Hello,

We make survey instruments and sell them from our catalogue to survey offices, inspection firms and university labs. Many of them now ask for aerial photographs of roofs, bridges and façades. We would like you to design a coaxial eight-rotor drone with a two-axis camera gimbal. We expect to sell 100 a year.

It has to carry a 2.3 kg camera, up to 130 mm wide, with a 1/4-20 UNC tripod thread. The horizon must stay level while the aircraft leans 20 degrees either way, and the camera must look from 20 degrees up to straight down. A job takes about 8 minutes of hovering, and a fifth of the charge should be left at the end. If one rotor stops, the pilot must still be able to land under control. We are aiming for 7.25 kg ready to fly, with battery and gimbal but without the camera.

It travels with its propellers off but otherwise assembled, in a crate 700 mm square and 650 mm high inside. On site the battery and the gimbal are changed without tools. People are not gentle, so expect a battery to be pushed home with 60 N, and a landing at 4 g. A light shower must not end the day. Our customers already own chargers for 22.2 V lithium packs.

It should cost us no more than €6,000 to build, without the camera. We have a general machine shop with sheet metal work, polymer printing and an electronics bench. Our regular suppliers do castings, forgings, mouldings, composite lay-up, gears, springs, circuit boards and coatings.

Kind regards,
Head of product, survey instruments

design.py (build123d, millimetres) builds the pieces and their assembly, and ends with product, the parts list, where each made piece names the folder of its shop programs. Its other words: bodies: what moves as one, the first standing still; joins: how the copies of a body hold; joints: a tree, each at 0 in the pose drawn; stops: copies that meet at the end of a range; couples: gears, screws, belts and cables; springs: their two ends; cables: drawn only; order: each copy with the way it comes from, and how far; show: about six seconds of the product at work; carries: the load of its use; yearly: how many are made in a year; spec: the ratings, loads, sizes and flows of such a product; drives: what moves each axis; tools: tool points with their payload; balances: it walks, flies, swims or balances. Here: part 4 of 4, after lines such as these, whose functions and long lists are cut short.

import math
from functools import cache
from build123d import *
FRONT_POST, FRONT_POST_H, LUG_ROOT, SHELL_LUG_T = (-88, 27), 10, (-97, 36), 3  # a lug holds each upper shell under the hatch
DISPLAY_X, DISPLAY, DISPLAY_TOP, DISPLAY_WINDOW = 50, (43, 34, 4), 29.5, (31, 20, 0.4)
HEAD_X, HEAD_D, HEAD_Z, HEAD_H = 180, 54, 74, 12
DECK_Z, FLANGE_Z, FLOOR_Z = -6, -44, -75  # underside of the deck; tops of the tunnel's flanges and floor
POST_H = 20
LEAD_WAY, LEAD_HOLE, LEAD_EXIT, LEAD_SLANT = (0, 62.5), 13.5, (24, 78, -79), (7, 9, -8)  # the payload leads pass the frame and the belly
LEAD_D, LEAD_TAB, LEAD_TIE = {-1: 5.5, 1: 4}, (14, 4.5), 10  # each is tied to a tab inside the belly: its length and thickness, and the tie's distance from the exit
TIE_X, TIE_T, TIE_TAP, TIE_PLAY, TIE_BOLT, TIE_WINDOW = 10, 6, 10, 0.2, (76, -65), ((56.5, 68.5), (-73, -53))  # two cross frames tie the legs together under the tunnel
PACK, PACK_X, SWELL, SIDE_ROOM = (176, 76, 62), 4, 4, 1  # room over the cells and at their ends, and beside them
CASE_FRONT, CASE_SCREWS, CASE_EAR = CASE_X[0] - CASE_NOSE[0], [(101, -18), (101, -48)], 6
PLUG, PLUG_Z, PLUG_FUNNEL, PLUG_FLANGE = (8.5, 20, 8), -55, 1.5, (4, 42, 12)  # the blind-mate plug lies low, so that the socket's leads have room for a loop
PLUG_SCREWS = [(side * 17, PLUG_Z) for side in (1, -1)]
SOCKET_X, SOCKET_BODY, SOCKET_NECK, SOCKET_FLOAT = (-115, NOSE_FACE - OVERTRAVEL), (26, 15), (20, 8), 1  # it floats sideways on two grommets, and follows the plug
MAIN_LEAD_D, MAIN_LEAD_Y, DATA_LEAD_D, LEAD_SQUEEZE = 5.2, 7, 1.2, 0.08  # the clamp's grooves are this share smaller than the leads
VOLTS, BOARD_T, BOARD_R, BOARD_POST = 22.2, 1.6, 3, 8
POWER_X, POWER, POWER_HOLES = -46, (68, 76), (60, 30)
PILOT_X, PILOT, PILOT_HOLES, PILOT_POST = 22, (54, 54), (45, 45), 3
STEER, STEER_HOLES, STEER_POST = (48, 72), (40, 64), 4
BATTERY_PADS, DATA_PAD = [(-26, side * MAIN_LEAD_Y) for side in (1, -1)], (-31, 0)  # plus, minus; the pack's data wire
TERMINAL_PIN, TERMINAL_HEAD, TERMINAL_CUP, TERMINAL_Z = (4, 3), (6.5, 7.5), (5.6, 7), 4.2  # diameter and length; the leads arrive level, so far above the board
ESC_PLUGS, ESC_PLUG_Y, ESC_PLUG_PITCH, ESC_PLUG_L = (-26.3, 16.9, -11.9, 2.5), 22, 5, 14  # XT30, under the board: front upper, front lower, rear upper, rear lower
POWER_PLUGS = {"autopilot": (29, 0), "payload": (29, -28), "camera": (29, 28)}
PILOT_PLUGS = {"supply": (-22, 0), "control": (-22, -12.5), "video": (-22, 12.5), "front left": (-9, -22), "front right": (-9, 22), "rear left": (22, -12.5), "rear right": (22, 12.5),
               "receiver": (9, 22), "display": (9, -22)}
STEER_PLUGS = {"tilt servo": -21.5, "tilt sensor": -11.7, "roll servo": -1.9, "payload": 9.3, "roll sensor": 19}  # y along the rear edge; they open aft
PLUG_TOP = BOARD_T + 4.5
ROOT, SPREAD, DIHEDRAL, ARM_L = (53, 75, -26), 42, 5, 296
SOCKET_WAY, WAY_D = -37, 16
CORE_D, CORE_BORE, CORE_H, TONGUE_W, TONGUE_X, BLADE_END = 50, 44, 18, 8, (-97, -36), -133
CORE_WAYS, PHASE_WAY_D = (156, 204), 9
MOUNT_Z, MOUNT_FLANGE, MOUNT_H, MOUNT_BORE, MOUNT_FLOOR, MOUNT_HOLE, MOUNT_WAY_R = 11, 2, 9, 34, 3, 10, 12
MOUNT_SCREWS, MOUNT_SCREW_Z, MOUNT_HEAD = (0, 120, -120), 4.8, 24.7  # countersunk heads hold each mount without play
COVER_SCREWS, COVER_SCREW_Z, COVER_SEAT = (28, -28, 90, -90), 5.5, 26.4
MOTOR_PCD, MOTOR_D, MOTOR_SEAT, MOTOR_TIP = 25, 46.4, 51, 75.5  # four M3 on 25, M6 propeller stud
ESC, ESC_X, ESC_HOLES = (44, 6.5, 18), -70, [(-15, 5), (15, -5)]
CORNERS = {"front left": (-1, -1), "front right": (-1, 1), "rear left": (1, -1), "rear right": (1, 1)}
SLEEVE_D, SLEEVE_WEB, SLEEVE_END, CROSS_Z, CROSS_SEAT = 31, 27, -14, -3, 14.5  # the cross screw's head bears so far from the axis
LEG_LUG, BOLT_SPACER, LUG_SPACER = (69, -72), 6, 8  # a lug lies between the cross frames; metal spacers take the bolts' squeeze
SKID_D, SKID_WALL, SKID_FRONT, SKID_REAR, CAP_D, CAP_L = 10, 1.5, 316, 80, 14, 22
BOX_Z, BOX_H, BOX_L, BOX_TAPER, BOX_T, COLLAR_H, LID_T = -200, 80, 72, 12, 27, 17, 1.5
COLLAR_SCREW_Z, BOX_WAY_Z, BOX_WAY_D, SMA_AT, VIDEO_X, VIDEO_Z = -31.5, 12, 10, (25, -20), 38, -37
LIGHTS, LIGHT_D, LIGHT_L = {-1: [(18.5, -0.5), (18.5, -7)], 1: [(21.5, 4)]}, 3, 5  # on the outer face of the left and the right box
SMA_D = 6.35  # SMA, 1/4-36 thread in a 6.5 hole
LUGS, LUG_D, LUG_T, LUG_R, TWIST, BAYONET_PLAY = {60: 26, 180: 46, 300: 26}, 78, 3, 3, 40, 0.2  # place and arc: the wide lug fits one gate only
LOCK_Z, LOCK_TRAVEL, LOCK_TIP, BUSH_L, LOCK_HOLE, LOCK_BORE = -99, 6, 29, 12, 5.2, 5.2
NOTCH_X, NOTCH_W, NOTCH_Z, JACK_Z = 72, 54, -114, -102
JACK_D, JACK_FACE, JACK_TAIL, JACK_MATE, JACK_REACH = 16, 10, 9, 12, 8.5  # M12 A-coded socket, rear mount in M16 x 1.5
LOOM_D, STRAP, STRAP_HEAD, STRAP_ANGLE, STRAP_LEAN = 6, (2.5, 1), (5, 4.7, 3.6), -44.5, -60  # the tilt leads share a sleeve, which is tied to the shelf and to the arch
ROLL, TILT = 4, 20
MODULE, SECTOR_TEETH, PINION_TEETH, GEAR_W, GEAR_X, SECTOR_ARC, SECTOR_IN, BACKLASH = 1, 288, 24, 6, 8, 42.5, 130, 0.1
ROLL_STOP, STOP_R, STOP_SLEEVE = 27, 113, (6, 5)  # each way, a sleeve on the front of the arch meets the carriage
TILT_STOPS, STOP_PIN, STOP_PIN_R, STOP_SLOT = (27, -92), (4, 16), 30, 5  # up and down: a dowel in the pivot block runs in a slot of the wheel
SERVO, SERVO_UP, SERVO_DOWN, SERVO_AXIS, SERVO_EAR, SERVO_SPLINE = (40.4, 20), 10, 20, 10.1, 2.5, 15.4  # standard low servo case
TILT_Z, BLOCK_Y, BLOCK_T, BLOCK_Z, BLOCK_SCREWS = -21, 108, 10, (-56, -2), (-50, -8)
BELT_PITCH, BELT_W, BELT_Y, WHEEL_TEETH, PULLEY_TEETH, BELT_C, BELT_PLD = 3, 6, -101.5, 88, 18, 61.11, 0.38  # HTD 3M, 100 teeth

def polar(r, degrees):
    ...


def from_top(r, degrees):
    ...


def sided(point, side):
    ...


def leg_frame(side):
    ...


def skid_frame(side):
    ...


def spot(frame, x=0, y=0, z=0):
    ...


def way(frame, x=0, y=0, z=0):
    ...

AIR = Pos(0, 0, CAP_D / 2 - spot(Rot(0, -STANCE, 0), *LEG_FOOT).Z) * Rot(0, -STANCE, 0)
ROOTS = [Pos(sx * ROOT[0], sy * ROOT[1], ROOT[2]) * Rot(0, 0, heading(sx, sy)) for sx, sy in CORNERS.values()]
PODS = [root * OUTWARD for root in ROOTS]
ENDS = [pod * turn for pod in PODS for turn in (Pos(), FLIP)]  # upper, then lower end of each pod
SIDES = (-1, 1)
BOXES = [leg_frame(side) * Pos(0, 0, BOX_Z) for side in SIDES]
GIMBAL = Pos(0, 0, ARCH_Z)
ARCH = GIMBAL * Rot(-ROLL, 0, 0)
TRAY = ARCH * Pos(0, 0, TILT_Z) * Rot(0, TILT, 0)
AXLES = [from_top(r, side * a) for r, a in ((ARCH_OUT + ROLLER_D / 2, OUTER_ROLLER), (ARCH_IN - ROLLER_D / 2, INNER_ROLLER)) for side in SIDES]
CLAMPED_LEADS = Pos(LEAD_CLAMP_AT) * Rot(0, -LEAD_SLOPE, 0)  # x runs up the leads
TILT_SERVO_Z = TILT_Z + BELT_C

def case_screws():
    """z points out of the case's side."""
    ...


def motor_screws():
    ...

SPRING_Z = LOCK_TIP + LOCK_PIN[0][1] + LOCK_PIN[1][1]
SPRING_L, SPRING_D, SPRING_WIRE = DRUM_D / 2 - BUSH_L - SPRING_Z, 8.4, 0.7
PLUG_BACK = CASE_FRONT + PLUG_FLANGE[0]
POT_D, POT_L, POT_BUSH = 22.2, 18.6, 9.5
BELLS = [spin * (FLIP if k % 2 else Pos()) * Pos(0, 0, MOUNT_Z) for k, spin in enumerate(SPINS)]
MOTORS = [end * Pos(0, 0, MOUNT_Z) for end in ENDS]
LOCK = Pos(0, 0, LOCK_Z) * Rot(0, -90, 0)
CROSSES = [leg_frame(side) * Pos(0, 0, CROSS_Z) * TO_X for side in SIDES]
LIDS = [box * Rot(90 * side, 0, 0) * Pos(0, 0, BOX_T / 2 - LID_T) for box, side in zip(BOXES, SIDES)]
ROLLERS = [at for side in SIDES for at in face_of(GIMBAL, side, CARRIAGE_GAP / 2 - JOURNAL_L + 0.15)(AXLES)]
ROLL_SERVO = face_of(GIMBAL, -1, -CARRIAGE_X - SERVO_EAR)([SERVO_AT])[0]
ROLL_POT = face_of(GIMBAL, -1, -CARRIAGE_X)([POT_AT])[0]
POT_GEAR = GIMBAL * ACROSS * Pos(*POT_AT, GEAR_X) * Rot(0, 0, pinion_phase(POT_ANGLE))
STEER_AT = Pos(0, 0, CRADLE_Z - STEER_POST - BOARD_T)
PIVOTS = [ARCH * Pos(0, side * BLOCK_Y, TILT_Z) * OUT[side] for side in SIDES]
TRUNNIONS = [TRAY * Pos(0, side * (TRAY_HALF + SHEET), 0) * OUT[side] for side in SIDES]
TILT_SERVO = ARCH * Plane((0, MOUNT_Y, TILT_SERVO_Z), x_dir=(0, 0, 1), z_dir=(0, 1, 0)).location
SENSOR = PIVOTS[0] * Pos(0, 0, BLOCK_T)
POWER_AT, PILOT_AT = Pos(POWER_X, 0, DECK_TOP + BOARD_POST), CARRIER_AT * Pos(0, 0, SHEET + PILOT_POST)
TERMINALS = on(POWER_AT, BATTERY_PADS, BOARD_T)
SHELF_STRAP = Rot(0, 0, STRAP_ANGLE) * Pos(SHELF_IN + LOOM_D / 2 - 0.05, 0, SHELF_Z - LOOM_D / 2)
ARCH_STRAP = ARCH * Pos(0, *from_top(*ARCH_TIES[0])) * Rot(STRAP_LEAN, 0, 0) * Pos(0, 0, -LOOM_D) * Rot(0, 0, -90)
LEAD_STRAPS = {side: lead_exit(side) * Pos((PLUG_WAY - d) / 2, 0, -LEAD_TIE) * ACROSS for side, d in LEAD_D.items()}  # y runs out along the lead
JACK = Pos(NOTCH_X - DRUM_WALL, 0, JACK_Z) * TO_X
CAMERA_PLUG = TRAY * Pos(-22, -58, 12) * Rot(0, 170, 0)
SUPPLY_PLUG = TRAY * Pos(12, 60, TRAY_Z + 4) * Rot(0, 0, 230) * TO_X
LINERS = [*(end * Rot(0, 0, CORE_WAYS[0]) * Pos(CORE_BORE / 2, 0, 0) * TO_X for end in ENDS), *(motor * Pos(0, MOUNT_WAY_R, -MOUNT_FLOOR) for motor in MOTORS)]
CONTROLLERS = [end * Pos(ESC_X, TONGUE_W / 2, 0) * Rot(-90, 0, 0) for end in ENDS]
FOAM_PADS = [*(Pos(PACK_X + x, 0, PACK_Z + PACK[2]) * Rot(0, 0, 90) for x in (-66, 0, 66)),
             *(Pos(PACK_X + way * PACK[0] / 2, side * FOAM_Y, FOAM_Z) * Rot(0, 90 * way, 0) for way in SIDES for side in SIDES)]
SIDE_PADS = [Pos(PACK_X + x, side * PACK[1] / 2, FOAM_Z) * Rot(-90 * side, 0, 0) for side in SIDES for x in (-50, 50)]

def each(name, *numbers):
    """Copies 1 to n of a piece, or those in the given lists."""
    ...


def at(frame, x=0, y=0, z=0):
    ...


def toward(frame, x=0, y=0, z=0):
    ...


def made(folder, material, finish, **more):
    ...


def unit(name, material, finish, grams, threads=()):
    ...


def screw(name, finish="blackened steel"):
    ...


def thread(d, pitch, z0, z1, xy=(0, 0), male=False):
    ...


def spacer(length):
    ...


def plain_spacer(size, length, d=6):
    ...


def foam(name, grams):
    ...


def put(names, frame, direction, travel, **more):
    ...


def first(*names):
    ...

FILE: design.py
def hinge(name, on_body, frame, direction=(0, 0, 1), **more):
    return {"name": name, "type": "hinge", "on": on_body, "moves": name, "at": at(frame), "axis": toward(frame, *direction), **more}


PLATE, BENT, STRONG, STAINLESS, NYLON, FILLED = "aluminium 6061-T6", "aluminium 5052-H32", "aluminium 7075-T6", "stainless steel 304", "PA12", "PA6-GF30"
BLACK, GLOSS, ANODISED = "#17181a plastic", "#101012 paint", "black anodised"
MOTOR = "brushless outrunner motor 4120, 400 KV, 22.2 V, 24 A continuous, 40 A peak, M6 propeller stud"
SERVO_UNIT = "low-profile digital servo, metal gears, multi-turn, 6 V 2.5 A, 1.5 N m"
BLIND_MATE = "blind-mate connector, anti-spark, 2 poles and a data pin, 120 A, 200 A peak"
POT_UNIT = "precision potentiometer 10 k, 10 turns, 22 mm"
SENSOR_UNIT = "hollow-shaft position sensor 10 k, 5 mm D bore"
SMA_PITCH, POT_PITCH = 0.706, 0.794
ROTORS = [f"{corner} {level}" for corner in CORNERS for level in ("upper", "lower")]
PROPELLERS = [f"{level} propeller-{k}" for k in range(1, 5) for level in ("Upper", "Lower")]
HANDS = ("Left", "Right")
BODY_AT, UP, DOWN, AFT, FORE = Pos(), (0, 0, 1), (0, 0, -1), (1, 0, 0), (-1, 0, 0)

PIECES = {  # screws in tapped metal are set with thread locker
    "Battery tunnel": made("tunnel", BENT, ANODISED),
    "Cross frame": made("cross_frame", PLATE, ANODISED),
    "Deck": made("deck", PLATE, ANODISED),
    "Arm socket": made("arm_socket", PLATE, ANODISED),
    "Arm key": {"bought": "ISO2338 4x12"},
    "Left leg socket": made("left_leg_socket", NYLON, BLACK),
    "Right leg socket": made("right_leg_socket", NYLON, BLACK),
    "Frame screw": screw("ISO7380 M3x8"),
    "Arm clamp screw": screw("ISO7380 M3x30"),
    "Arm pin screw": screw("ISO7380 M3x12"),
    "Socket bolt": screw("ISO4762 M3x50"),
    "Socket spacer": plain_spacer(3, DECK_Z - FLANGE_Z, BOLT_SPACER),
    "Lug spacer": plain_spacer(4, 2 * TIE_X - TIE_T, LUG_SPACER),
    "Lug bolt": screw("ISO7380 M4x35"),
    "Lug nut": screw("ISO10511 M4", "zinc steel"),
    "Shell post": spacer(POST_H),
    "Front post": spacer(FRONT_POST_H),
    "Board post": spacer(BOARD_POST),
    "Deck screw": screw("ISO10642 M3x6"),
    "Lead bush": unit("snap-in rubber cable grommet for a 16 mm hole in 2 mm sheet", "rubber", "black rubber", 0.3),
    "Battery buffer": unit("rubber sleeve 12 x 5.8, 20 long", "rubber", "black rubber", 2),
    "Buffer screw": screw("ISO7380 M3x8"),
    "Power board": made("power_board", "FR4", "green plastic"),
    "Battery terminal": unit("right-angle solder terminal, 4 mm pin, cup for 6 mm2 wire", "brass", "gold", 2.8),
    "Autopilot damper": unit("self-adhesive damping pad 8 x 8 x 5, silicone gel, Young's modulus 37.5 kPa", "silicone gel", "blue rubber", 0.35),
    "Autopilot carrier": made("autopilot_carrier", STAINLESS, "stainless steel"),
    "Autopilot spacer": plain_spacer(3, PILOT_POST),
    "Autopilot board": made("autopilot_board", "FR4", "green plastic"),
    "Autopilot screw": screw("ISO7380 M3x8"),
    "Keeper washer": unit("wide nylon washer 3.2 x 12 x 1.5", "PA6", "white plastic", 0.2),
    "Gimbal board": made("gimbal_board", "FR4", "black plastic"),
    "Gimbal board spacer": plain_spacer(3, STEER_POST),
    "Gimbal board screw": screw("ISO7380 M3x12"),
    "Gimbal board nut": screw("ISO10511 M3", "zinc steel"),
    "Board screw": screw("ISO7380 M3x5"),
    "Socket bracket": made("socket_bracket", BENT, ANODISED),
    "Bracket nut": {"bought": "CLINCH M3"},
    "Bracket screw": screw("ISO7380 M3x8"),
    "Battery socket": unit(f"floating socket of a {BLIND_MATE}", "PA6 and brass", "yellow plastic", 24),
    "Battery socket nut": {"bought": "CLINCH M3"},
    "Socket grommet": unit("rubber mounting grommet 12 x 6.5 for a 9 mm hole, 30 Shore A", "rubber", "black rubber", 0.6),
    "Grommet bush": unit("flanged bush 4.5 x 3.2, 7 long", "brass", "nickel", 0.9),
    "Battery socket screw": screw("ISO7380 M3x12"),
    "Lead saddle": made("lead_saddle", NYLON, BLACK),
    "Lead cap": made("lead_cap", NYLON, BLACK),
    "Lead clamp nut": {"bought": "CLINCH M3"},
    "Lead clamp screw": screw("ISO7380 M3x14"),
    "Battery case": made("battery_case", NYLON, BLACK),
    "Battery nose": made("battery_nose", NYLON, BLACK),
    "Nose screw": screw("ISO7380 M3x6"),
    "Battery pack": unit("lithium polymer battery 6S 22.2 V 16 Ah 15C, with protection, balancer, thermistor and gauge", "lithium polymer cells", "black plastic", 1935),
    "Battery plug": unit(f"panel plug of a {BLIND_MATE}", "PA6 and brass", "yellow plastic", 15, [{"male": False, "d": 3, "pitch": 0.5, "from": [CASE_FRONT, *at], "to": [PLUG_BACK, *at]} for at in PLUG_SCREWS]),
    "Cell pad": foam("pad 56 x 10 x 5", 0.3),
    "Cell side pad": foam("pad 56 x 20 x 1.5", 0.15),
    "Battery lid": made("battery_lid", NYLON, GLOSS),
    "Case screw": screw("ISO7380 M3x5"),
    "Front belly": made("front_belly", NYLON, GLOSS),
    "Rear belly": made("rear_belly", NYLON, GLOSS),
    "Belly screw": screw("ISO7380 M3x8"),
    "Left upper shell": made("left_upper_shell", NYLON, GLOSS),
    "Right upper shell": made("right_upper_shell", NYLON, GLOSS),
    "Shell screw": screw("ISO7380 M3x8"),
    "Hatch seal": foam("sealing tape 3 x 1.5", 0.2),
    "Panel seal": foam("sealing tape 3 x 1.5", 0.2),
    "Hatch": made("hatch", NYLON, GLOSS),
    "Magnet": {"bought": "MAGNET 6x3"},
    "Top panel": made("top_panel", NYLON, BLACK),
    "Panel screw": screw("ISO7380 M3x16"),
    "Display": unit("status display module 43 x 34, 5 V 0.2 W", "glass and FR4", "#c9cdd0 plastic", 10),
    "Satellite receiver": unit("GNSS receiver and compass module with patch antenna, 5 V 0.3 W", "FR4 and ceramic", "green plastic", 18),
    "Mast cap": made("mast_cap", NYLON, BLACK),
    "Arm spar": made("arm_spar", PLATE, ANODISED),
    "Spar pin": {"bought": "ISO2338 4x26"},
    "Arm fairing": made("arm_fairing", NYLON, BLACK),
    "Pod core": made("pod_core", PLATE, ANODISED),
    "Speed controller": unit("brushless speed controller 6S 40 A, potted, with two screw holes and an XT30 lead", "FR4 and aluminium", "red plastic", 26),
    "Controller screw": screw("ISO7380 M3x12"),
    "Arm screw": screw("ISO7380 M3x12"),
    "Motor mount": made("motor_mount", PLATE, ANODISED),
    "Mount screw": screw("ISO10642 M3x8"),
    "Wire liner": unit("silicone rubber sleeve 9.4 x 7.4, 3 long", "silicone rubber", "black rubber", 0.1),
    "Motor base": unit(MOTOR, "aluminium 7075", ANODISED, 22, [thread(3, 0.5, 0, 4, xy) for xy in motor_screws()]),
    "Motor stator": unit(MOTOR, "copper on silicon steel", "copper", 94),
    "Motor bearing": unit(MOTOR, "bearing steel", "steel", 2),
    "Motor bell": unit(MOTOR, "aluminium and steel", ANODISED, 73, [thread(6, 1, MOTOR_TIP, MOTOR_SEAT + 6, male=True)]),
    "Motor screw": screw("ISO4762 M3x6"),
    "Pod cover": made("pod_cover", FILLED, BLACK),
    "Cover screw": screw("ISO7380 M3x10", "stainless steel"),
    "Upper propeller": unit("propeller 16 x 5.5 inch, anticlockwise", "PA6, glass-filled", "#b4b8bc plastic", 36),
    "Lower propeller": unit("propeller 16 x 5.5 inch, clockwise", "PA6, glass-filled", "#b4b8bc plastic", 36),
    "Propeller washer": screw("ISO7089 M6", "stainless steel"),
    "Propeller nut": screw("ISO7040 M6", "stainless steel"),
    "Leg liner": made("leg_liner", PLATE, ANODISED),
    "Leg": made("leg", STRONG, ANODISED),
    "Leg plug": made("leg_plug", NYLON, BLACK),
    "Leg screw": screw("ISO4762 M3x30", "stainless steel"),
    "Collar screw": screw("ISO4762 M3x6", "stainless steel"),
    "Insert": {"bought": "INSERT M3x4"},
    "Skid tee": made("skid_tee", PLATE, ANODISED),
    "Skid": made("skid", STRONG, ANODISED),
    "Skid cap": unit("rubber end cap for 10 mm tube", "rubber", "black rubber", 2.3),
    "Left radio box": made("left_radio_box", NYLON, BLACK),
    "Right radio box": made("right_radio_box", NYLON, BLACK),
    "Left radio lid": made("left_radio_lid", NYLON, BLACK),
    "Right radio lid": made("right_radio_lid", NYLON, BLACK),
    "Lid screw": screw("TAPPING 2.2x6.5", "stainless steel"),
    "Control radio": unit("control and telemetry radio module 2.4 GHz, 5 V 1 W", "FR4 and tinplate", "nickel", 14),
    "Video transmitter": unit("video transmitter module 5.8 GHz, 12 V 2 W", "FR4 and aluminium", "plain aluminium", 22),
    "Status light": unit("panel indicator LED 3 mm, 5 V 5 mA, with resistor and two-core lead", "epoxy", "white plastic", 0.2),
    "Antenna socket": unit("SMA bulkhead socket, 1/4-36", "brass", "gold", 2.5, [thread(SMA_D, SMA_PITCH, 11, 0, male=True)]),
    "Antenna nut": unit("thin nut 1/4-36", "brass", "gold", 0.4, [thread(SMA_D, SMA_PITCH, 0, 2)]),
    "Control antenna": unit("hinged whip antenna 2.4 GHz, SMA", "ABS and brass", BLACK, 7, [thread(SMA_D, SMA_PITCH, 0, 7)]),
    "Video antenna": unit("hinged whip antenna 5.8 GHz, SMA", "ABS and brass", BLACK, 12, [thread(SMA_D, SMA_PITCH, 0, 7)]),
    "Video plug": unit("push-in cable boot, 9 mm hole", "rubber", "black rubber", 5),
    "Adapter hub": made("adapter_hub", PLATE, ANODISED),
    "Hub screw": screw("ISO10642 M3x8"),
    "Bayonet ring": {"bought": "ORING 82x2.5", "material": "silicone", "finish": "black rubber"},  # 50 Shore A
    "Drum": made("drum", NYLON, BLACK),
    "Drum segment": made("drum_segment", NYLON, BLACK),
    "Lock pin": made("lock_pin", "stainless steel 303", "stainless steel"),
    "Lock spring": made("lock_spring", STAINLESS, "stainless steel"),
    "Lock bush": made("lock_bush", PLATE, ANODISED),
    "Release grip": made("release_grip", NYLON, BLACK),
    "Grip screw": screw("ISO4762 M3x8"),
    "Payload socket": unit("M12 panel socket, 8 poles, 30 V 2 A, fitted from the rear in M16x1.5", "brass, black nickel plated", "blackened steel", 20,
                           [thread(JACK_D, 1.5, JACK_FACE, 0, male=True), thread(JACK_MATE, 1, JACK_FACE, 1)]),
    "Payload socket nut": unit("thin nut M16x1.5, black", "brass", "blackened steel", 2.8, [thread(JACK_D, 1.5, 0, 3)]),
    "Payload plug": unit("moulded angled cable plug M12 A, 8 pins, 30 V, 2 A", "PA6 and brass", BLACK, 22,
                         [thread(JACK_MATE, 1, -JACK_REACH, 0, male=True)]),
    "Damper shelf": made("damper_shelf", PLATE, ANODISED),
    "Shelf screw": screw("ISO4762 M3x8", "stainless steel"),
    "Damper": unit("rubber damping ball 17 x 21 for 9 mm holes", "rubber", "black rubber", 2.5),
    "Cradle": made("cradle", PLATE, ANODISED),
    "Bridge": made("bridge", PLATE, ANODISED),
    "Cradle screw": screw("ISO7380 M3x8"),
    "Front carriage plate": made("front_carriage", PLATE, ANODISED),
    "Rear carriage plate": made("rear_carriage", PLATE, ANODISED),
    "Carriage screw": screw("ISO7380 M3x8", "stainless steel"),
    "Roller axle": made("roller_axle", PLATE, ANODISED),
    "Roller": made("roller", "acetal (POM)", BLACK),
    "Servo case": unit(SERVO_UNIT, "PA6, glass-filled", BLACK, 52),
    "Servo output": unit(SERVO_UNIT, "steel", "steel", 1.5, [thread(3, 0.5, SERVO_SPLINE, SERVO_SPLINE - 6)]),
    "Roll servo screw": screw("ISO7380 M3x10"),
    "Roll servo nut": screw("ISO10511 M3", "zinc steel"),
    "Tilt servo screw": screw("ISO7380 M4x8"),
    "Spline screw": screw("ISO7380 M3x6"),
    "Servo pinion": unit("servo spur gear, module 1, 24 teeth, 25-tooth spline", "aluminium 7075", ANODISED, 8),
    "Roll potentiometer": unit(POT_UNIT, "PBT and brass", "#1f5fc4 plastic", 16, [thread(POT_BUSH, POT_PITCH, 8, 0, male=True)]),
    "Roll potentiometer shaft": unit(POT_UNIT, "stainless steel", "stainless steel", 5),
    "Potentiometer nut": unit("thin nut 3/8-32", "brass", "nickel", 1.3, [thread(POT_BUSH, POT_PITCH, 0, 2.2)]),
    "Sensor pinion": made("sensor_pinion", "acetal (POM)", BLACK),
    "Pinion set screw": screw("ISO4026 M3x6"),
    "Arch plate": made("arch_plate", PLATE, ANODISED),
    "Arch tie": made("arch_tie", PLATE, ANODISED),
    "Arch screw": screw("ISO7380 M3x8", "stainless steel"),
    "Roll stop": plain_spacer(3, STOP_SLEEVE[1]),
    "Roll stop screw": screw("ISO7380 M3x14", "stainless steel"),
    "Roll sector": made("roll_sector", "acetal (POM)", BLACK),
    "Sector post": spacer(30),
    "Sector spacer": plain_spacer(3, 8),
    "Sector screw": screw("ISO7380 M3x25", "stainless steel"),
    "Pivot block": made("pivot_block", PLATE, ANODISED),
    "Tilt stop pin": {"bought": "ISO2338 4x16"},
    "Tilt bearing outer ring": {"bought": "BEARING 626"},
    "Tilt bearing inner ring": {"bought": "BEARING 626"},
    "Servo plate": made("servo_plate", PLATE, ANODISED),
    "Servo pulley": unit("servo timing pulley HTD 3M, 18 teeth, 6 mm belt, 25-tooth spline", "aluminium", "plain aluminium", 4),
    "Tilt belt": unit("timing belt HTD 3M, 6 wide, endless, 300 long, 100 teeth", "rubber with glass cords", "black rubber", 4),
    "Tilt sensor": unit(SENSOR_UNIT, "PBT", BLACK, 4),
    "Tilt sensor rotor": unit(SENSOR_UNIT, "PBT", "white plastic", 0.5),
    "Sensor screw": screw("ISO7380 M3x8"),
    "Trunnion": made("trunnion", STRONG, ANODISED),
    "Tilt wheel": made("tilt_wheel", "acetal (POM)", BLACK),
    "Cheek": made("cheek", BENT, ANODISED),
    "Cheek screw": screw("ISO7380 M3x8", "stainless steel"),
    "Tray": made("tray", BENT, ANODISED),
    "Tray screw": screw("ISO7380 M3x10", "stainless steel"),
    "Tray nut": screw("ISO10511 M3", "stainless steel"),
    **{f"{place} cable tie": unit("cable tie 2.5 x 100, nylon, 80 N", "PA66", BLACK, 0.3) | {"flexible": True} for place in ("Upper", "Lower", "Payload", "Camera")},
    "Camera plug": unit("mini HDMI plug on the camera lead", "PVC and steel", BLACK, 4),
    "Camera supply plug": unit("keyed, shrouded 4-pole plug on the camera's supply and shutter lead", "PVC and brass", BLACK, 3),
}

BODIES = {
    "airframe": ["Battery tunnel-1"],
    **{rotor: [f"Motor bell-{k}", blade, f"Propeller washer-{k}", f"Propeller nut-{k}"] for k, (rotor, blade) in enumerate(zip(ROTORS, PROPELLERS), 1)},
    "roll": [*each("Arch plate", 2), *each("Arch tie", 5), *each("Arch screw", 22), *each("Roll stop", 2), *each("Roll stop screw", 2), "Tilt stop pin-1", "Roll sector-1", *each("Sector post", 2), *each("Sector spacer", 2), *each("Sector screw", 2),
             *each("Pivot block", 2), *each("Tilt bearing outer ring", 2), "Servo plate-1", "Servo case-2", *each("Tilt servo screw", 4), "Tilt belt-1", "Tilt sensor-1", *each("Sensor screw", 2), "Lower cable tie-1"],
    "tilt": ["Tray-1", *each("Cheek", 2), *each("Cheek screw", 7), *each("Tray screw", 4), *each("Tray nut", 4), *each("Trunnion", 2), *each("Tilt bearing inner ring", 2), "Tilt wheel-1", "Tilt sensor rotor-1",
             "Camera plug-1", "Camera supply plug-1"],  # the two plugs go into the camera, which is not drawn
    "roll pinion": ["Servo output-1", "Servo pinion-1", "Spline screw-1"],
    "roll sensor": ["Roll potentiometer shaft-1", "Sensor pinion-1", "Pinion set screw-1"],
    "tilt pulley": ["Servo output-2", "Servo pulley-1", "Spline screw-2"],
    **{f"roller {k}": [f"Roller-{k}"] for k in range(1, 9)},
    "lock": ["Lock pin-1", "Release grip-1", "Grip screw-1"],
}

JOINS = [
    *(join for k in range(1, 5) for join in ([f"Arm spar-{k}", f"Arm socket-{k}", "clamp"], [f"Arm key-{k}", f"Arm socket-{k}", "press"], [f"Pod core-{k}", f"Arm spar-{k}", "glue"])),
    *([f"Spar pin-{k + 1}", f"{seat}-{k // 2 + 1}", "press"] for k in range(8) for seat in ("Pod core", "Arm spar")), ["Tilt stop pin-1", "Pivot block-1", "press"],
    *(join for k in range(1, 5) for join in ([f"Magnet-{k}", f"{HANDS[k > 2]} upper shell-1", "glue"], [f"Magnet-{k + 4}", "Hatch-1", "glue"], [f"Magnet-{k + 4}", f"Magnet-{k}", "magnet"])),
    *([f"{nut}-{k}", sheet, "press"] for k in (1, 2) for nut, sheet in (("Battery socket nut", "Socket bracket-1"), ("Bracket nut", "Socket bracket-1"), ("Lead clamp nut", "Deck-1"))),
    *(join for k in (1, 2) for join in ([f"Socket grommet-{k}", "Battery socket-1", "snap"], [f"Battery buffer-{k}", f"Shell post-{k + 4}", "press"], [f"Battery terminal-{k}", "Power board-1", "solder"])),
    *([pad, other, "glue"] for pad in each("Autopilot damper", 4) for other in ("Deck-1", "Autopilot carrier-1")),
    *([pad, "Battery pack-1", "glue"] for pad in (*each("Cell pad", 7), *each("Cell side pad", 4))),
    *([f"{cover} seal-1", f"{hand} upper shell-1", "glue"] for cover in ("Hatch", "Panel") for hand in HANDS),
    *(join for k in range(8) for join in ([f"Wire liner-{k + 1}", f"Pod core-{k // 2 + 1}", "press"], [f"Wire liner-{k + 9}", f"Motor mount-{k + 1}", "press"])),
    ["Left upper shell-1", "Right upper shell-1", "glue"], ["Front belly-1", "Rear belly-1", "glue"], ["Drum segment-1", "Drum-1", "glue"],
    ["Display-1", "Top panel-1", "glue"], ["Satellite receiver-1", "Top panel-1", "glue"],
    ["Mast cap-1", "Top panel-1", "glue"], ["Battery lid-1", "Deck-1", "snap"],  # the latch arm bends; it is drawn at rest
    # the inserts are melted in with a hot iron
    *([f"{piece}-{k}", f"{hand} leg socket-1", how] for k, hand in enumerate(HANDS, 1) for piece, how in (("Insert", "press"), ("Leg liner", "glue"))),
    *([f"Insert-{k}", f"{hand} radio box-1", "press"] for k, hand in enumerate(HANDS, 3)),
    *([insert, seat, "press"] for seat, numbers in (("Drum-1", range(5, 13)), ("Front belly-1", (13, 14)), ("Rear belly-1", (15, 16)), ("Battery lid-1", range(17, 21)), ("Battery case-1", range(21, 25))) for insert in each("Insert", numbers)),
    *([f"{a}-{k}", f"{b}-{k}", "glue"] for k in (1, 2) for a, b in (("Skid tee", "Leg"), ("Skid tee", "Skid"), ("Leg plug", "Leg"))),
    *([f"Skid cap-{k + 1}", f"Skid-{k // 2 + 1}", "press"] for k in range(4)),
    ["Control radio-1", "Left radio box-1", "glue"], ["Video transmitter-1", "Right radio box-1", "glue"], ["Video plug-1", "Right radio box-1", "press"],
    *([bush, "Deck-1", "snap"] for bush in each("Lead bush", 4)), ["Lock bush-1", "Drum-1", "glue"],
    *([f"Damper-{k + 1}", other, "snap"] for k in range(8) for other in ("Cradle-1", f"Damper shelf-{k // 4 + 1}")),
    *([f"Tilt bearing {ring} ring-{k}", f"{seat}-{k}", "press"] for k in (1, 2) for ring, seat in (("outer", "Pivot block"), ("inner", "Trunnion"))),
    *([f"Status light-{k}", f"{HANDS[k > 2]} radio box-1", "glue"] for k in (1, 2, 3)),
    ["Tilt sensor rotor-1", "Trunnion-1", "glue"], ["Upper cable tie-1", "Damper shelf-1", "tie"], ["Lower cable tie-1", "Arch tie-1", "tie"],
    ["Payload cable tie-1", "Rear belly-1", "tie"], ["Camera cable tie-1", "Rear belly-1", "tie"],
]


def arm_steps(k):
    """One arm with its pod, built on the bench and slid into its socket."""
    pod, ends, n = PODS[k], (2 * k, 2 * k + 1), k + 1
    radially = lambda name, e, angles: [put(f"{name}-{len(angles) * e + i}", ENDS[e], (*polar(1, a), 0), 20) for i, a in enumerate(angles, 1)]
    motors = [step for e in ends for step in (
        {"group": f"motor {e + 1}", "steps": [first(f"Motor base-{e + 1}", f"Motor stator-{e + 1}", *each("Motor bearing", (2 * e + 1, 2 * e + 2)), f"Motor bell-{e + 1}"),
                                              put(f"Motor mount-{e + 1}", ENDS[e], DOWN, 20), put(f"Wire liner-{e + 9}", ENDS[e], DOWN, 20),
                                              put(each("Motor screw", range(4 * e + 1, 4 * e + 5)), ENDS[e], DOWN, 25)]},
        put(f"@motor {e + 1}", ENDS[e], UP, 30), *radially("Mount screw", e, MOUNT_SCREWS), put(f"Pod cover-{e + 1}", ENDS[e], UP, 95), *radially("Cover screw", e, COVER_SCREWS))]
    controllers = [step for e in ends for step in (put(f"Wire liner-{e + 1}", LINERS[e], DOWN, 10), put(f"Speed controller-{e + 1}", CONTROLLERS[e], UP, 30),
                                                   put(each("Controller screw", (2 * e + 1, 2 * e + 2)), CONTROLLERS[e], UP, 25))]
    return [{"group": f"arm {n}", "steps": [first(f"Pod core-{n}"), put(f"Arm spar-{n}", pod, FORE, 45), put(each("Spar pin", (2 * k + 1, 2 * k + 2)), pod, UP, 30), *controllers,
                                            put(f"Arm fairing-{n}", pod, FORE, 300), *(put(each("Arm screw", (2 * e + 1, 2 * e + 2)), ENDS[e], UP, 25) for e in ends), *motors]},
            put(f"@arm {n}", pod, AFT, 70)]


def leg_steps(k):
    """One leg with its skid and radio box."""
    hand, n, leg, box, lid, skid = HANDS[k], k + 1, leg_frame(SIDES[k]), BOXES[k], LIDS[k], skid_frame(SIDES[k])
    cover = [{"group": "video lid", "steps": [first("Right radio lid-1"), put("Antenna socket-3", lid, DOWN, 20), put("Antenna nut-3", lid, UP, 20)]}, put("@video lid", lid, UP, 20),
             put("Video plug-1", box, DOWN, 20)] if k else [put("Left radio lid-1", lid, UP, 20)]
    radio = [first(f"{hand} radio box-1"), {"put": [f"Antenna socket-{n}"], "path": [list(way(AIR * box, x=-14)), list(way(AIR * lid, z=30))]}, put(f"Antenna nut-{n}", box, AFT, 20),
             put(f"Insert-{n + 2}", box, FORE, 10), put(each("Status light", ((1, 2), (3,))[k]), lid, DOWN, 10), put(("Control radio-1", "Video transmitter-1")[k], lid, UP, 35), *cover, put(each("Lid screw", range(4 * k + 1, 4 * k + 5)), lid, UP, 15),
             put(("Control antenna-1", "Video antenna-1")[k], box, AFT, 20)]
    foot = [first(f"Skid tee-{n}"), put(f"Skid-{n}", skid, FORE, 120), put(f"Skid cap-{2 * k + 1}", skid, FORE, 30), put(f"Skid cap-{2 * k + 2}", skid, AFT, 30)]
    return [{"group": f"leg {n}", "steps": [first(f"Leg-{n}"), put(f"Leg plug-{n}", leg, UP, 40), {"group": f"radio {n}", "steps": radio}, put(f"@radio {n}", leg, UP, 280),
                                            put(f"Collar screw-{n}", leg, FORE, 15), {"group": f"foot {n}", "steps": foot}, put(f"@foot {n}", leg, DOWN, 50)]},
            put(f"@leg {n}", leg, DOWN, 150), put(f"Leg screw-{n}", leg, FORE, 40)]


TRAY_STEPS = [
    first("Tray-1"), put(each("Cheek", 2), TRAY, UP, 20), put(each("Tray screw", 4), TRAY, UP, 80), put(each("Tray nut", 4), TRAY, DOWN, 15),
    *(step for k, pin in enumerate(TRUNNIONS) for step in (put(f"Trunnion-{k + 1}", pin, UP, 15), put(each("Cheek screw", (2 * k + 1, 2 * k + 2)), pin, DOWN, 20))),
    put("Tilt wheel-1", TRUNNIONS[0], UP, 35), put(each("Cheek screw", (5, 6, 7)), TRUNNIONS[0], DOWN, 20),
    *(step for k, pivot in enumerate(PIVOTS, 1) for step in (
        {"group": f"pivot {k}", "steps": [first(f"Pivot block-{k}"), put([f"Tilt bearing outer ring-{k}", f"Tilt bearing inner ring-{k}"], pivot, DOWN, 12)]}, put(f"@pivot {k}", pivot, UP, 25))),
    put("Tilt stop pin-1", SENSOR, UP, 25), put(["Tilt sensor-1", "Tilt sensor rotor-1"], SENSOR, UP, 15), put(each("Sensor screw", 2), SENSOR, UP, 20),
]
GIMBAL_STEPS = [
    *TRAY_STEPS, put("Arch plate-1", ARCH, FORE, 50),
    {"group": "tilt drive", "steps": [first("Servo plate-1"), put(["Servo case-2", "Servo output-2"], TILT_SERVO, UP, 30), put(each("Tilt servo screw", 4), TILT_SERVO, UP, 25),
                                      put("Servo pulley-1", TILT_SERVO, UP, 12), put("Spline screw-2", TILT_SERVO, UP, 15)]},
    put("@tilt drive", ARCH, AFT, 80), put([*each("Arch tie", 5), *each("Sector post", 2)], ARCH, AFT, 80), put([*each("Arch screw", 11), *each("Roll stop", 2)], ARCH, FORE, 20),
    put(each("Roll stop screw", 2), ARCH, FORE, 25),
    {"put": ["Tilt belt-1"], "in_place": "wound"},  # it is endless: hung on the wheel before the arch plates, and slipped over the pulley here
    put("Roll sector-1", ARCH, AFT, 50), put(each("Sector spacer", 2), ARCH, AFT, 50), put("Arch plate-2", ARCH, AFT, 50), put([*each("Arch screw", range(12, 23)), *each("Sector screw", 2)], ARCH, AFT, 35),
    *(step for k, (y, z) in enumerate(AXLES, 1) for step in (
        {"group": f"axle {k}", "steps": [first(f"Roller axle-{k}"), put(f"Roller-{k}", GIMBAL, FORE, 12), put(f"Roller-{k + 4}", GIMBAL, AFT, 12)]},
        put(f"@axle {k}", GIMBAL, (0, y, z) if k < 3 else (0, -y, -z), 30))),
    put("Front carriage plate-1", GIMBAL, FORE, 30), put(each("Bridge", 2), GIMBAL, UP, 20), put(each("Carriage screw", 6), GIMBAL, FORE, 25),
    {"group": "rear carriage", "steps": [first("Rear carriage plate-1"), put(["Servo case-1", "Servo output-1"], GIMBAL, AFT, 25), put(each("Roll servo screw", 4), GIMBAL, AFT, 30),
                                         put(each("Roll servo nut", 4), GIMBAL, FORE, 15), put("Servo pinion-1", GIMBAL, FORE, 15), put("Spline screw-1", GIMBAL, FORE, 20), put(["Roll potentiometer-1", "Roll potentiometer shaft-1"], GIMBAL, AFT, 35),
                                         put("Potentiometer nut-1", GIMBAL, FORE, 30), put("Sensor pinion-1", GIMBAL, FORE, 20), put("Pinion set screw-1", POT_GEAR, AFT, 10)]},
    put("@rear carriage", GIMBAL, AFT, 50), put(each("Carriage screw", range(7, 13)), GIMBAL, AFT, 30),
    {"group": "cradle", "steps": [first("Cradle-1"), put(each("Gimbal board spacer", 4), GIMBAL, DOWN, 15), put("Gimbal board-1", GIMBAL, DOWN, 20), put(each("Gimbal board screw", 4), GIMBAL, UP, 20),
                                  put(each("Gimbal board nut", 4), GIMBAL, DOWN, 15), put(each("Damper", 8), GIMBAL, DOWN, 25), put(each("Damper shelf", 2), GIMBAL, DOWN, 12)]},
    put("@cradle", GIMBAL, UP, 35), put(each("Cradle screw", 4), GIMBAL, UP, 20),
    {"group": "drum", "steps": [first("Drum-1"), put("Drum segment-1", BODY_AT, AFT, 20), put(each("Insert", range(5, 13)), BODY_AT, DOWN, 15), {"put": ["Payload socket-1"], "path": [list(way(AIR, x=-18)), list(way(AIR, z=-50))]},
                                put("Payload socket nut-1", BODY_AT, AFT, 30), put("Bayonet ring-1", BODY_AT, UP, 15)]},
    {"put": ["Upper cable tie-1", "Lower cable tie-1"], "in_place": "tied"}, put("@drum", BODY_AT, UP, 40), put(each("Shelf screw", 8), BODY_AT, DOWN, 90),
]
ORDER = [
    first("Battery tunnel-1"), put(each("Cross frame", 2), BODY_AT, DOWN, 45), put("Adapter hub-1", BODY_AT, DOWN, 20), put(each("Hub screw", 4), BODY_AT, UP, 45),
    put(each("Arm socket", 4), BODY_AT, UP, 20), put(each("Frame screw", 8), BODY_AT, DOWN, 45), put(each("Arm key", 4), BODY_AT, UP, 20),
    *(step for k, (hand, side) in enumerate(zip(HANDS, SIDES)) for step in (
        {"group": f"leg socket {k + 1}", "steps": [first(f"{hand} leg socket-1"), put(f"Leg liner-{k + 1}", leg_frame(side), DOWN, 55), put(f"Insert-{k + 1}", CROSSES[k], UP, 15),
                                                   put(each("Socket spacer", range(4 * k + 1, 4 * k + 5)), BODY_AT, UP, 45), put(f"Lug spacer-{k + 1}", BODY_AT, AFT, 20)]}, put(f"@leg socket {k + 1}", BODY_AT, (0, side, 0), 60))),
    put(each("Lug bolt", 2), BODY_AT, FORE, 45), put(each("Lug nut", 2), BODY_AT, AFT, 15),
    {"group": "deck", "steps": [first("Deck-1"), put([*each("Lead clamp nut", 2), *each("Shell post", (5, 6))], BODY_AT, DOWN, 15), put(each("Buffer screw", 2), BODY_AT, UP, 15),
                                put(each("Battery buffer", 2), BODY_AT, DOWN, 25), put([*each("Shell post", 4), *each("Front post", 2), *each("Board post", 6)], BODY_AT, UP, 15),
                                put(each("Deck screw", 12), BODY_AT, DOWN, 15), put(each("Lead bush", 4), BODY_AT, UP, 15)]},
    put("@deck", BODY_AT, UP, 30), put([*each("Frame screw", range(9, 17)), *each("Socket bolt", 8)], BODY_AT, UP, 70),
    *(step for k in range(4) for step in arm_steps(k)), put([*each("Arm pin screw", 4), *each("Arm clamp screw", 8)], BODY_AT, UP, 45),
    # the socket's leads are soldered to the power board's terminals on the bench, and the two go in together
    {"group": "socket", "steps": [first("Battery socket-1"), put(each("Socket grommet", 2), BODY_AT, AFT, 15), put(each("Grommet bush", 2), BODY_AT, AFT, 15)]},
    {"group": "bracket", "steps": [first("Socket bracket-1"), put(each("Bracket nut", 2), BODY_AT, UP, 10), put(each("Battery socket nut", 2), BODY_AT, FORE, 10),
                                   put("@socket", BODY_AT, AFT, 25), put(each("Battery socket screw", 2), BODY_AT, AFT, 20)]},
    {"group": "power board", "steps": [first("Power board-1"), put(each("Battery terminal", 2), BODY_AT, UP, 10)]},
    put("@bracket", BODY_AT, FORE, 50), put(each("Bracket screw", 2), BODY_AT, DOWN, 45), put("@power board", BODY_AT, UP, 25),
    put("Lead saddle-1", BODY_AT, UP, 15), put("Lead cap-1", BODY_AT, UP, 15), put(each("Lead clamp screw", 2), BODY_AT, UP, 25),
    {"group": "autopilot", "steps": [first("Autopilot carrier-1"), put(each("Autopilot spacer", 4), BODY_AT, UP, 10), put("Autopilot board-1", BODY_AT, UP, 15),
                                     put(each("Autopilot screw", 4), BODY_AT, UP, 15), put(each("Autopilot damper", 4), BODY_AT, DOWN, 10)]},
    put("@autopilot", BODY_AT, UP, 25), put(each("Keeper washer", 2), BODY_AT, UP, 15), put(each("Board screw", 6), BODY_AT, UP, 25),
    # the payload and camera leads are threaded through the belly and tied on the bench; their plugs go up through the frame as it is hung
    {"group": "belly", "steps": [first("Front belly-1"), put("Rear belly-1", BODY_AT, AFT, 20), put(each("Insert", range(13, 17)), BODY_AT, UP, 40),
                                 {"put": ["Payload cable tie-1", "Camera cable tie-1"], "in_place": "tied"}]},
    put("@belly", BODY_AT, DOWN, 95), put(each("Belly screw", 4), BODY_AT, UP, 70),
    {"group": "upper shell", "steps": [first("Left upper shell-1"), put("Right upper shell-1", BODY_AT, (0, 1, 0), 20), put([*each("Magnet", 4), "Hatch seal-1", "Panel seal-1"], BODY_AT, UP, 45)]},
    put("@upper shell", BODY_AT, UP, 50), put(each("Shell screw", 2), BODY_AT, UP, 30),
    {"group": "mast", "steps": [first("Top panel-1"), put(["Display-1", "Satellite receiver-1"], BODY_AT, UP, 20), put("Mast cap-1", BODY_AT, UP, 15)]},
    put("@mast", BODY_AT, UP, 25), put(each("Panel screw", 4), BODY_AT, UP, 30),
    {"group": "hatch", "steps": [first("Hatch-1"), put(each("Magnet", range(5, 9)), BODY_AT, DOWN, 30)]}, put("@hatch", BODY_AT, UP, 45),
    {"group": "gimbal", "steps": GIMBAL_STEPS}, put("@gimbal", BODY_AT, DOWN, 30, turn={"at": at(BODY_AT), "axis": toward(BODY_AT, *UP), "angle": TWIST}),
    put("Lock pin-1", LOCK, UP, 75), put("Lock spring-1", LOCK, UP, 45), put("Lock bush-1", LOCK, UP, 30), put("Release grip-1", LOCK, UP, 20), put("Grip screw-1", LOCK, UP, 35),
    put("Payload plug-1", JACK, UP, 25), put("Camera plug-1", TRAY, FORE, 40), put("Camera supply plug-1", TRAY, UP, 20), *leg_steps(0), *leg_steps(1),
    {"group": "cells", "steps": [first("Battery pack-1"), *(put(f"Cell pad-{k}", pad, UP, 15) for k, pad in enumerate(FOAM_PADS, 1)), *(put(f"Cell side pad-{k}", pad, UP, 15) for k, pad in enumerate(SIDE_PADS, 1))]},
    {"group": "battery lid", "steps": [first("Battery lid-1"), *(put(f"Insert-{k}", seat, UP, 15) for k, seat in enumerate(case_screws(), 17))]},
    # with the cells home, their leads hang out of the case's window; they are soldered to the plug there, and fold in behind the nose
    {"group": "battery nose", "steps": [first("Battery nose-1"), put("Battery plug-1", BODY_AT, AFT, 20), put(each("Nose screw", 2), BODY_AT, FORE, 15)]},
    {"group": "battery", "steps": [first("Battery case-1"), put(each("Insert", range(21, 25)), BODY_AT, FORE, 10), put("@cells", BODY_AT, AFT, 210),
                                   put("@battery lid", BODY_AT, AFT, 40), *(put(f"Case screw-{k}", seat, UP, 15) for k, seat in enumerate(case_screws(), 1)),
                                   put("@battery nose", BODY_AT, FORE, 20), put(each("Nose screw", range(3, 7)), BODY_AT, FORE, 15)]},
    put("@battery", BODY_AT, AFT, 270),
    *(put(name, bell, UP, 35) for k, bell in enumerate(BELLS) for name in (PROPELLERS[k], f"Propeller washer-{k + 1}", f"Propeller nut-{k + 1}")),
]


def via(frame, *points, body="airframe"):
    return [(body, spot(AIR * frame, *point)) for point in points]


def cable(d, finish, *stretches):
    """A lead through the given points; at each it heads midway between its two chords."""
    bodies, points = zip(*(point for stretch in stretches for point in stretch))
    chords = [(b - a).normalized() for a, b in zip(points, points[1:])]
    inner = [(a + b).normalized() for a, b in zip(chords, chords[1:])]
    ends = [2 * chord * chord.dot(near) - near for chord, near in ((chords[0], inner[0]), (chords[-1], inner[-1]))]
    return {"d": d, "finish": finish, "through": [[body, [round(v, 2) for v in point], [round(v, 3) for v in heads]] for body, point, heads in zip(bodies, points, [ends[0], *inner, ends[1]])]}


LANES = (55, 0, 67, 61)  # how far out each controller's leads run along the deck; one pair drops straight into its grommet


def supply_lane(start, mouth, sy, lane):
    if lane < start.Y * sy:
        return [Vector(0.6 * start.X + 0.4 * mouth.X, mouth.Y - sy * 2.6, -1)]
    high, turn = (3.5, 9) if lane < 58 else (6, 12)
    corner, end = Vector(start.X + turn + 4, sy * lane, high), Vector(mouth.X - 26, sy * lane, high)
    run = Vector(mouth.X - end.X, mouth.Y - end.Y).normalized()
    return [Vector(start.X + 0.35 * turn, sy * (lane - 0.35 * turn), high - 1), corner, *([end] if end.X > corner.X + 10 else []), mouth - 11 * run + (0, 0, 10.5), mouth - 3.2 * run + (0, 0, 7.4)]


def arm_cables(k):
    """Supply, signal and phase wires of the two controllers in one arm."""
    (corner, (sx, sy)), root, pod, leads = list(CORNERS.items())[k], ROOTS[k], PODS[k], []
    for level, side in enumerate((1, -1)):
        end, face_y, plug = ENDS[2 * k + level], (TONGUE_W + ESC[1]) / 2, sx + 1 + level
        for pole, u, v, d, finish in zip((-1, 1, 0), (1.6, -1.6, 0), (6.2, 6.2, 9), (2.8, 2.8, 1.5), ("red rubber", "black rubber", "white plastic")):
            mouth = spot(root, SOCKET_WAY + u, side * (v - 4.7), DECK_Z - ROOT[2])
            if pole:
                start = spot(POWER_AT, ESC_PLUGS[plug] + sy * pole * ESC_PLUG_PITCH / 2, sy * ESC_PLUG_Y, -2.6)
                nose = start + (0, sy * ESC_PLUG_L, 0)
                over = [nose, nose + (0, sy * 6, 0), *supply_lane(nose, mouth, sy, LANES[plug] - 1.5 * sy * pole)]
            else:
                start = spot(PILOT_AT, PILOT_PLUGS[corner][0] + side, PILOT_PLUGS[corner][1], PLUG_TOP)
                run = Vector(mouth.X - start.X, mouth.Y - start.Y).normalized()
                over = [Vector(p.X, p.Y, high) for p, high in ((start + 7 * run, 16), (mouth - 8 * run, 12), (mouth - 2 * run, 4))]
                if sx > 0:  # round the shell's post
                    over = [sided((x + side, y, z), sy) for x, y, z in ((44, 20, 16), (42, 39, 11), (30, 49, 4))]
            leads.append(cable(d, finish, via(BODY_AT, start, *over, mouth), via(root, (SOCKET_WAY - 1.5 + u, side * (v - 4), 9 + u), (SOCKET_WAY + 2 + u, side * (v - 3), 0.5 + u), (-25, side * (v - 2), u - 2.5)),
                               via(pod, (-280, side * (v - 1), u), (-145, side * v, u), (-110, side * v, u), (ESC_X - ESC[0] / 2, side * v, 1.5 * u))))
        for phase in (-1, 0, 1):
            throat = Rot(0, 0, CORE_WAYS[0])
            rise = [(-2 * phase, y + 1.3 * phase, z) for y, z in ((MOUNT_WAY_R + 0.3, MOUNT_Z - 1.5), (MOUNT_WAY_R + 1, MOUNT_Z + 6.5))]
            leads.append(cable(2.3, "black rubber", via(end, (ESC_X + ESC[0] / 2, face_y, 3 * phase), (-38, 10 + 1.7 * phase, 2 * phase)),
                               via(end * throat, (CORE_D / 2, -2.4 * phase, 0), (18, -2.4 * phase, 0)), via(end, (-8, 8 + 2.4 * phase, 0), (-2.2 - 1.7 * phase, 10.8 + 1.7 * phase, 3.2), *rise)))
    return leads


def radio_cable(k, plug):
    side, leg = SIDES[k], leg_frame(SIDES[k])
    return cable(3, "black rubber", via(PILOT_AT, (*PILOT_PLUGS[plug], PLUG_TOP)), via(BODY_AT, *(sided(p, side) for p in ((-1, 19, 17), (-4, 34, 15), (-12, 58, 5), (-16, 77, 1), (-17, 85, -9)))),
                 via(leg, *((0, side * y, z) for y, z in ((-3, 42), (-5.2, 22), (-5.5, CROSS_Z), (-4, -100))), (-3, 0, BOX_Z + 30), (1, 0, BOX_Z + 16.5), (11, 0, BOX_Z + BOX_WAY_Z),
                     (19, side * 0.3, BOX_Z + BOX_WAY_Z - 0.7), (30, side * (4.6 - 2 * k), BOX_Z + BOX_WAY_Z - 2)))


def payload_cable(side, plug, *stretches):
    x, y = POWER_PLUGS[plug]
    inside = [(POWER_X + x + 3.5, abs(y) + 10, 16.5), (-6.5, 52, 14), (-1.5, 60, 4.5), (*LEAD_WAY, DECK_Z), (*LEAD_WAY, -25), (LEAD_WAY[0] + 0.5, LEAD_WAY[1], FLANGE_Z - 1), (4.5, 60.5, -55), (TIE_X + 2.5, 62, -64.5)]
    return cable(LEAD_D[side], "black rubber", via(POWER_AT, (x, y, PLUG_TOP)), via(BODY_AT, *(sided(p, side) for p in inside)), via(LEAD_STRAPS[side], (0, -4, 0), (0, 4, 0), (0, LEAD_TIE + 3, -0.5)), *stretches)


def steer_plug(name):
    return via(STEER_AT, (STEER[0] / 2, STEER_PLUGS[name], BOARD_T + 2.5))


COIL, COIL_R = (-1.5, -82), 20.5  # a turn between the carriage plates and a loop at the arch pay out as the arch rolls away
TILT_LOOM = [*via(SHELF_STRAP, (-0.5, 8, -1), (0, 0, 0), (0.5, -8, -1)), *via(BODY_AT, (35, -65, -139), (28, -84, -142), (17, -95.5, -144)),
             *via(Pos(COIL), *((*polar(COIL_R, -90 - 45 * k), -145.5 - 1.4 * k) for k in range(6))), *via(BODY_AT, (20, -84, -155), (16.5, -101, -164)), *via(ARCH, (16.5, -126.5, 69.5), body="roll"),
             *via(ARCH_STRAP * Pos(0, 0, -COIL_R), *((0, *from_top(COIL_R, angle)) for angle in range(-270, 60, 30)), body="roll")]


def tilt_cable(d, plug, inner, *end):
    """The servo's lead and the sensor's run through one sleeve, from tie to tie."""
    y = STEER_PLUGS[plug]
    return cable(d, "orange plastic", steer_plug(plug), via(BODY_AT, (35, y, -116.5), (47, y / 2 - 9, -119), (55 - inner, -21 - inner, -127), (54 - 0.75 * inner, -30, -134.5)), TILT_LOOM, via(ARCH, *end, body="roll"))


def main_lead(d, finish, y, *end):
    """From the socket round a free loop in the nose, and through the clamp to the power board."""
    loop = [(SOCKET_X[0], PLUG_Z), (-126, -51), (-132, -41), (-131, -29), (-123, -17), (-112, -6.5)]
    return cable(d, finish, via(BODY_AT, *((x, y, z) for x, z in loop)), via(CLAMPED_LEADS, *((x, y, 0) for x in (-6, 0, 5))), *end)


def pack_lead(d, finish, y, bow):
    """Long enough to be soldered to the plug outside the case; it bows aside as the nose closes."""
    x, top = CASE_FRONT + 2.8, PLUG_Z + PLUG_FLANGE[2] / 2
    return cable(d, finish, via(BODY_AT, (x, y, top), (x, y + 0.8 * bow, -41.5), (x + 0.5, y + bow, -32), (x + 2.5, y + 0.66 * bow, -23.5), (PACK_X - PACK[0] / 2, y - 0.1 * bow, -18)))


# Rails: 22.2 V from the battery (16 Ah, 88 A in hover, 180 A peak) through its anti-spark socket to the power board; pulling the battery cuts the drives.
#   22.2 V, 8 x 22 A peak: an XT30 plug, and a red and a black wire down each arm to each 40 A speed controller; three phase wires go on to its motor.
#   22.2 V, 2 A fuse: the payload lead, through plug and socket, to the gimbal board; it makes 6 V, 3 A for each servo and 3.3 V for its controller and the two position sensors, each on a lead of its own.
#   5 V, 1 A: two converters, each behind its own 1 A fuse and joined by diodes, feed the autopilot alone; control radio, and receiver with display, hang behind resettable fuses.
#   12 V: a third converter behind its own 1.5 A fuse; camera (0.75 A) and video transmitter (0.35 A) each have a resettable fuse.
# Signals: the autopilot gives one pulse wire to each speed controller, commands the gimbal through the payload lead, fires the shutter through an optocoupler, and reads the pack's gauge
#   on the socket's data pin. It arms and disarms by radio; there are no brakes.
CABLES = [  # outside the body the leads hang free between their ends; each point is given to the nearest link
    *(lead for (_, y), terminal, finish in zip(BATTERY_PADS, TERMINALS, ("red rubber", "black rubber")) for lead in (
        main_lead(MAIN_LEAD_D, finish, y, via(terminal, (-TERMINAL_CUP[1] - 6, 0, TERMINAL_Z - 0.9), (-TERMINAL_CUP[1], 0, TERMINAL_Z))), pack_lead(MAIN_LEAD_D, finish, y, math.copysign(9, y)))),
    main_lead(DATA_LEAD_D, "white plastic", 0, via(BODY_AT, (-83, 0, 10), (-78.7, 0, 9.1)), via(POWER_AT, (*DATA_PAD, BOARD_T))), pack_lead(DATA_LEAD_D, "white plastic", 0, 9),
    *(lead for k in range(4) for lead in arm_cables(k)),
    cable(2.6, "black rubber", via(POWER_AT, (*POWER_PLUGS["autopilot"], PLUG_TOP)), via(BODY_AT, (-9, 0, 16.5)), via(PILOT_AT, (*PILOT_PLUGS["supply"], PLUG_TOP))),
    cable(2.4, "black rubber", via(PILOT_AT, (*PILOT_PLUGS["display"], PLUG_TOP)), via(BODY_AT, (38, -18, 16), (50, -9, 16.5), (58, -3, 19.5), (DISPLAY_X + 12, 0, DISPLAY_TOP - DISPLAY[2]))),
    cable(3, "black rubber", via(PILOT_AT, (*PILOT_PLUGS["receiver"], PLUG_TOP)), via(BODY_AT, (38, 20, 17), (56, 12, 15), (80, 3, 11), (100, 0, 19.7), (134, 0, 49.5), (166.5, 0, HEAD_Z + 4))),
    radio_cable(0, "control"), radio_cable(1, "video"),
    payload_cable(-1, "payload", via(BODY_AT, (41, -89, -91), (61, -83, -98), (84, -65, -101), (99, -45, JACK_Z), (102.5, -29, JACK_Z))),
    payload_cable(1, "camera", via(BODY_AT, (31, 95, -93), (30, 103, -125), (33, 117, -185), (36, 126, -240)), via(ARCH, (46, 128, 0), body="roll"), via(TRAY, (72, 126, -12), (68, 106, -21), (35, 86, -25), body="tilt"), via(SUPPLY_PLUG, (0, 0, 0), body="tilt")),
    cable(8, "black rubber", via(BODY_AT, (30, 103, -125), (31.5, 110, -155), (33, 117, -185))),  # the camera lead's sleeved coupling
    cable(4, "black rubber", via(JACK, (0, 0, -JACK_TAIL)), via(BODY_AT, (51, 1.5, -104), (40, 5.5, -112), (31, 8.5, -116)), steer_plug("payload")),
    cable(2.4, "orange plastic", steer_plug("roll servo"), via(BODY_AT, (37, -4, -117.5), (46, -15, -120), (45, -31, -124), (41, -43.5, -134), (41, -42.5, -144.5), (42.5, -34, -148), (43, -26.2, -142))),
    cable(2.4, "orange plastic", steer_plug("roll sensor"), via(BODY_AT, (33, 22, -118), (39, 35, -122), (37, 47, -131), (37, 57.5, -141), (39, 56.5, -149), (41, 49.5, -152.5), (42, 42, -148))),
    tilt_cable(2.4, "tilt servo", 2, (16.5, -131, 61.5), (14.5, -135.5, 54.5), (5.5, -136, TILT_SERVO_Z + SERVO_AXIS)),
    tilt_cable(2, "tilt sensor", 0, (16.5, -129.5, 59), (17.5, -131, 45), (16, -131, 18), (10.5, -129, 1), (0, -122, TILT_Z + 10)),
    cable(LOOM_D, "black rubber", TILT_LOOM),  # their braided sleeve
    cable(3.5, "black rubber", via(BOXES[1], (VIDEO_X, 4, -18), (VIDEO_X, 0, VIDEO_Z + 4), (VIDEO_X, 0, VIDEO_Z - 32), (VIDEO_X, 0, VIDEO_Z - 44), (VIDEO_X - 8, -10, VIDEO_Z - 72)), via(BODY_AT, (66, 150, -362), (45, 70, -385), (15, -40, -378)),
          via(TRAY, (-30, -112, -48), (-58, -122, -12), (-48, -98, 28), (-29, -68, 32), body="tilt"), via(CAMERA_PLUG, (0, 0, 0), body="tilt")),
    *(cable(1.8, "copper", via(box, (50, side * 3, 4), (55, -side * 0.5, 2.5), (61, -side * 0.8, 0.5), (BOX_L - 4, 0, 0))) for box, side in zip(BOXES, SIDES)),  # antenna pigtails
    *(cable(1.2, "black rubber", via(box, (x, side * (BOX_T / 2 - LIGHT_L), z), (x + 1.2, side * 4.5, z), (x + 5, side * 1.5, z), (x + 10, side * 1.5, z), (x + 13, side * (3.9 - side), z)))
      for box, side in zip(BOXES, SIDES) for x, z in LIGHTS[side]),  # each light hangs on its radio
    cable(1.8, "copper", via(LIDS[1], (30, -14, 1.6 + LID_T - BOX_T + 9), (26.7, -18, -9.5), (*SMA_AT, -2))),
]

# At 400 rpm a volt a motor gives 0.024 N m an ampere, less 1 A of idle current. Hovering at 10.7 kg takes 0.36 N m, 65 % of its continuous torque.
ROTOR_RATED = round((24 - 1) * 60 / (2 * math.pi * 400), 2)
ROLL_RATIO, TILT_RATIO = SECTOR_TEETH / PINION_TEETH, WHEEL_TEETH / PULLEY_TEETH
SERVO_RATED, SERVO_STALL, SERVO_SPEED, EFFICIENCY = 0.5, 1.5, 720, 0.9
ROLL_RANGE, TILT_RANGE = [side * ROLL_STOP - ROLL for side in SIDES], [TILT - stop for stop in TILT_STOPS]
spin = lambda turns: {rotor: (-360 if k % 2 else 360) * turns for k, rotor in enumerate(ROTORS)}

product = {
    "name": "Coaxial X8 octocopter with camera gimbal",
    "yearly": 100,
    "pieces": PIECES,
    "bodies": BODIES,
    "joins": JOINS,

    "joints": [
        *(hinge(rotor, "airframe", MOTORS[k], DOWN if k % 2 else UP) for k, rotor in enumerate(ROTORS)),
        hinge("roll", "airframe", GIMBAL, FORE, range=ROLL_RANGE),  # the controller keeps within 25 degrees of level
        hinge("tilt", "roll", TRAY, (0, -1, 0), range=TILT_RANGE),  # and between 25 degrees up and straight down
        hinge("roll pinion", "airframe", ROLL_SERVO), hinge("roll sensor", "airframe", ROLL_POT), hinge("tilt pulley", "roll", TILT_SERVO, DOWN),
        *(hinge(f"roller {k}", "airframe", roller) for k, roller in enumerate(ROLLERS, 1)),
        {"name": "lock", "type": "slide", "on": "airframe", "moves": "lock", "at": at(LOCK, z=SPRING_Z), "axis": toward(LOCK, *UP), "range": [0, LOCK_TRAVEL]},
    ],
    "stops": [{"joint": "lock", "at": 0, "between": ["Release grip-1", "Lock bush-1"]}, {"joint": "lock", "at": LOCK_TRAVEL, "between": ["Lock pin-1", "Lock bush-1"]},
              *({"joint": "roll", "at": end, "between": [stop, "Front carriage plate-1"]} for end, stop in zip(ROLL_RANGE, ("Roll stop-2", "Roll stop-1"))),
              *({"joint": "tilt", "at": end, "between": ["Tilt wheel-1", "Tilt stop pin-1"]} for end in TILT_RANGE)],
    "couples": [
        {"follows": "roll pinion", "drive": "roll", "ratio": -ROLL_RATIO, "between": ["Servo pinion-1", "Roll sector-1"]},
        {"follows": "roll sensor", "drive": "roll", "ratio": -ROLL_RATIO, "between": ["Sensor pinion-1", "Roll sector-1"]},
        *({"follows": f"roller {k}", "drive": "roll", "between": [f"Roller-{k}", f"Arch plate-{1 + k // 5}"], "friction": True} for k in (3, 4, 7, 8)),  # these carry the arch
        {"follows": "tilt pulley", "drive": "tilt", "between": ["Servo pulley-1", "Tilt wheel-1"], "belt": "Tilt belt-1"},
    ],
    "springs": [{"copy": "Lock spring-1", "from": ["lock", at(LOCK, z=SPRING_Z)], "to": ["airframe", at(LOCK, z=SPRING_Z + SPRING_L)]}],
    "drives": [
        *({"joint": rotor, "by": [f"Motor stator-{k}", f"Motor bell-{k}"], "rated": ROTOR_RATED, "peak": 0.6, "speed": 36000, "brake": False} for k, rotor in enumerate(ROTORS, 1)),
        *({"joint": joint, "by": [f"Servo case-{k}", f"Servo output-{k}"], "rated": round(SERVO_RATED * ratio * EFFICIENCY, 1), "peak": round(SERVO_STALL * ratio * EFFICIENCY, 1),
           "speed": round(SERVO_SPEED / ratio), "brake": False} for k, (joint, ratio) in enumerate((("roll", ROLL_RATIO), ("tilt", TILT_RATIO)), 1)),
    ],
    "tools": [{"on": "Tray-1", "at": at(TRAY, z=5), "payload_kg": 2.3}],  # the camera; with the gimbal, 3.3 kg
    "carries": [{"on": ["Tray-1"], "newtons": 23}],
    "balances": True,
    "cables": CABLES,
    "order": ORDER,
    "show": [{"move": {**spin(2), "tilt": TILT, "roll": -ROLL}, "seconds": 1.2}, {"move": {**spin(6), "tilt": TILT + 80}, "seconds": 1.6, "steady": True},
             {"move": {**spin(9), "tilt": TILT + 30, "roll": 20 - ROLL}, "seconds": 1.2, "steady": True}, {"move": {**spin(12), "roll": -20 - ROLL}, "seconds": 1.2, "steady": True},
             {"move": {**spin(14), "tilt": 0, "roll": 0}, "seconds": 1.2}],
    "spec": {"grams": 7250, "volts": VOLTS,
             "loads": [{"on": "Pod core-1", "newtons": 45, "way": toward(PODS[0], *UP), "at": at(PODS[0])},  # the full thrust of two rotors
                       {"on": "Skid tee-1", "newtons": 210, "way": UP, "at": at(skid_frame(-1))},  # a landing at 4 g,
                       {"on": "Skid-2", "newtons": 106, "way": UP, "at": at(skid_frame(1), x=-SKID_FRONT)},  # and the share of it on the front end of a skid
                       {"on": "Battery socket-1", "newtons": 60, "way": toward(BODY_AT, *FORE), "at": at(BODY_AT, SOCKET_X[1], 0, PLUG_Z)}]},  # a battery pushed home
}
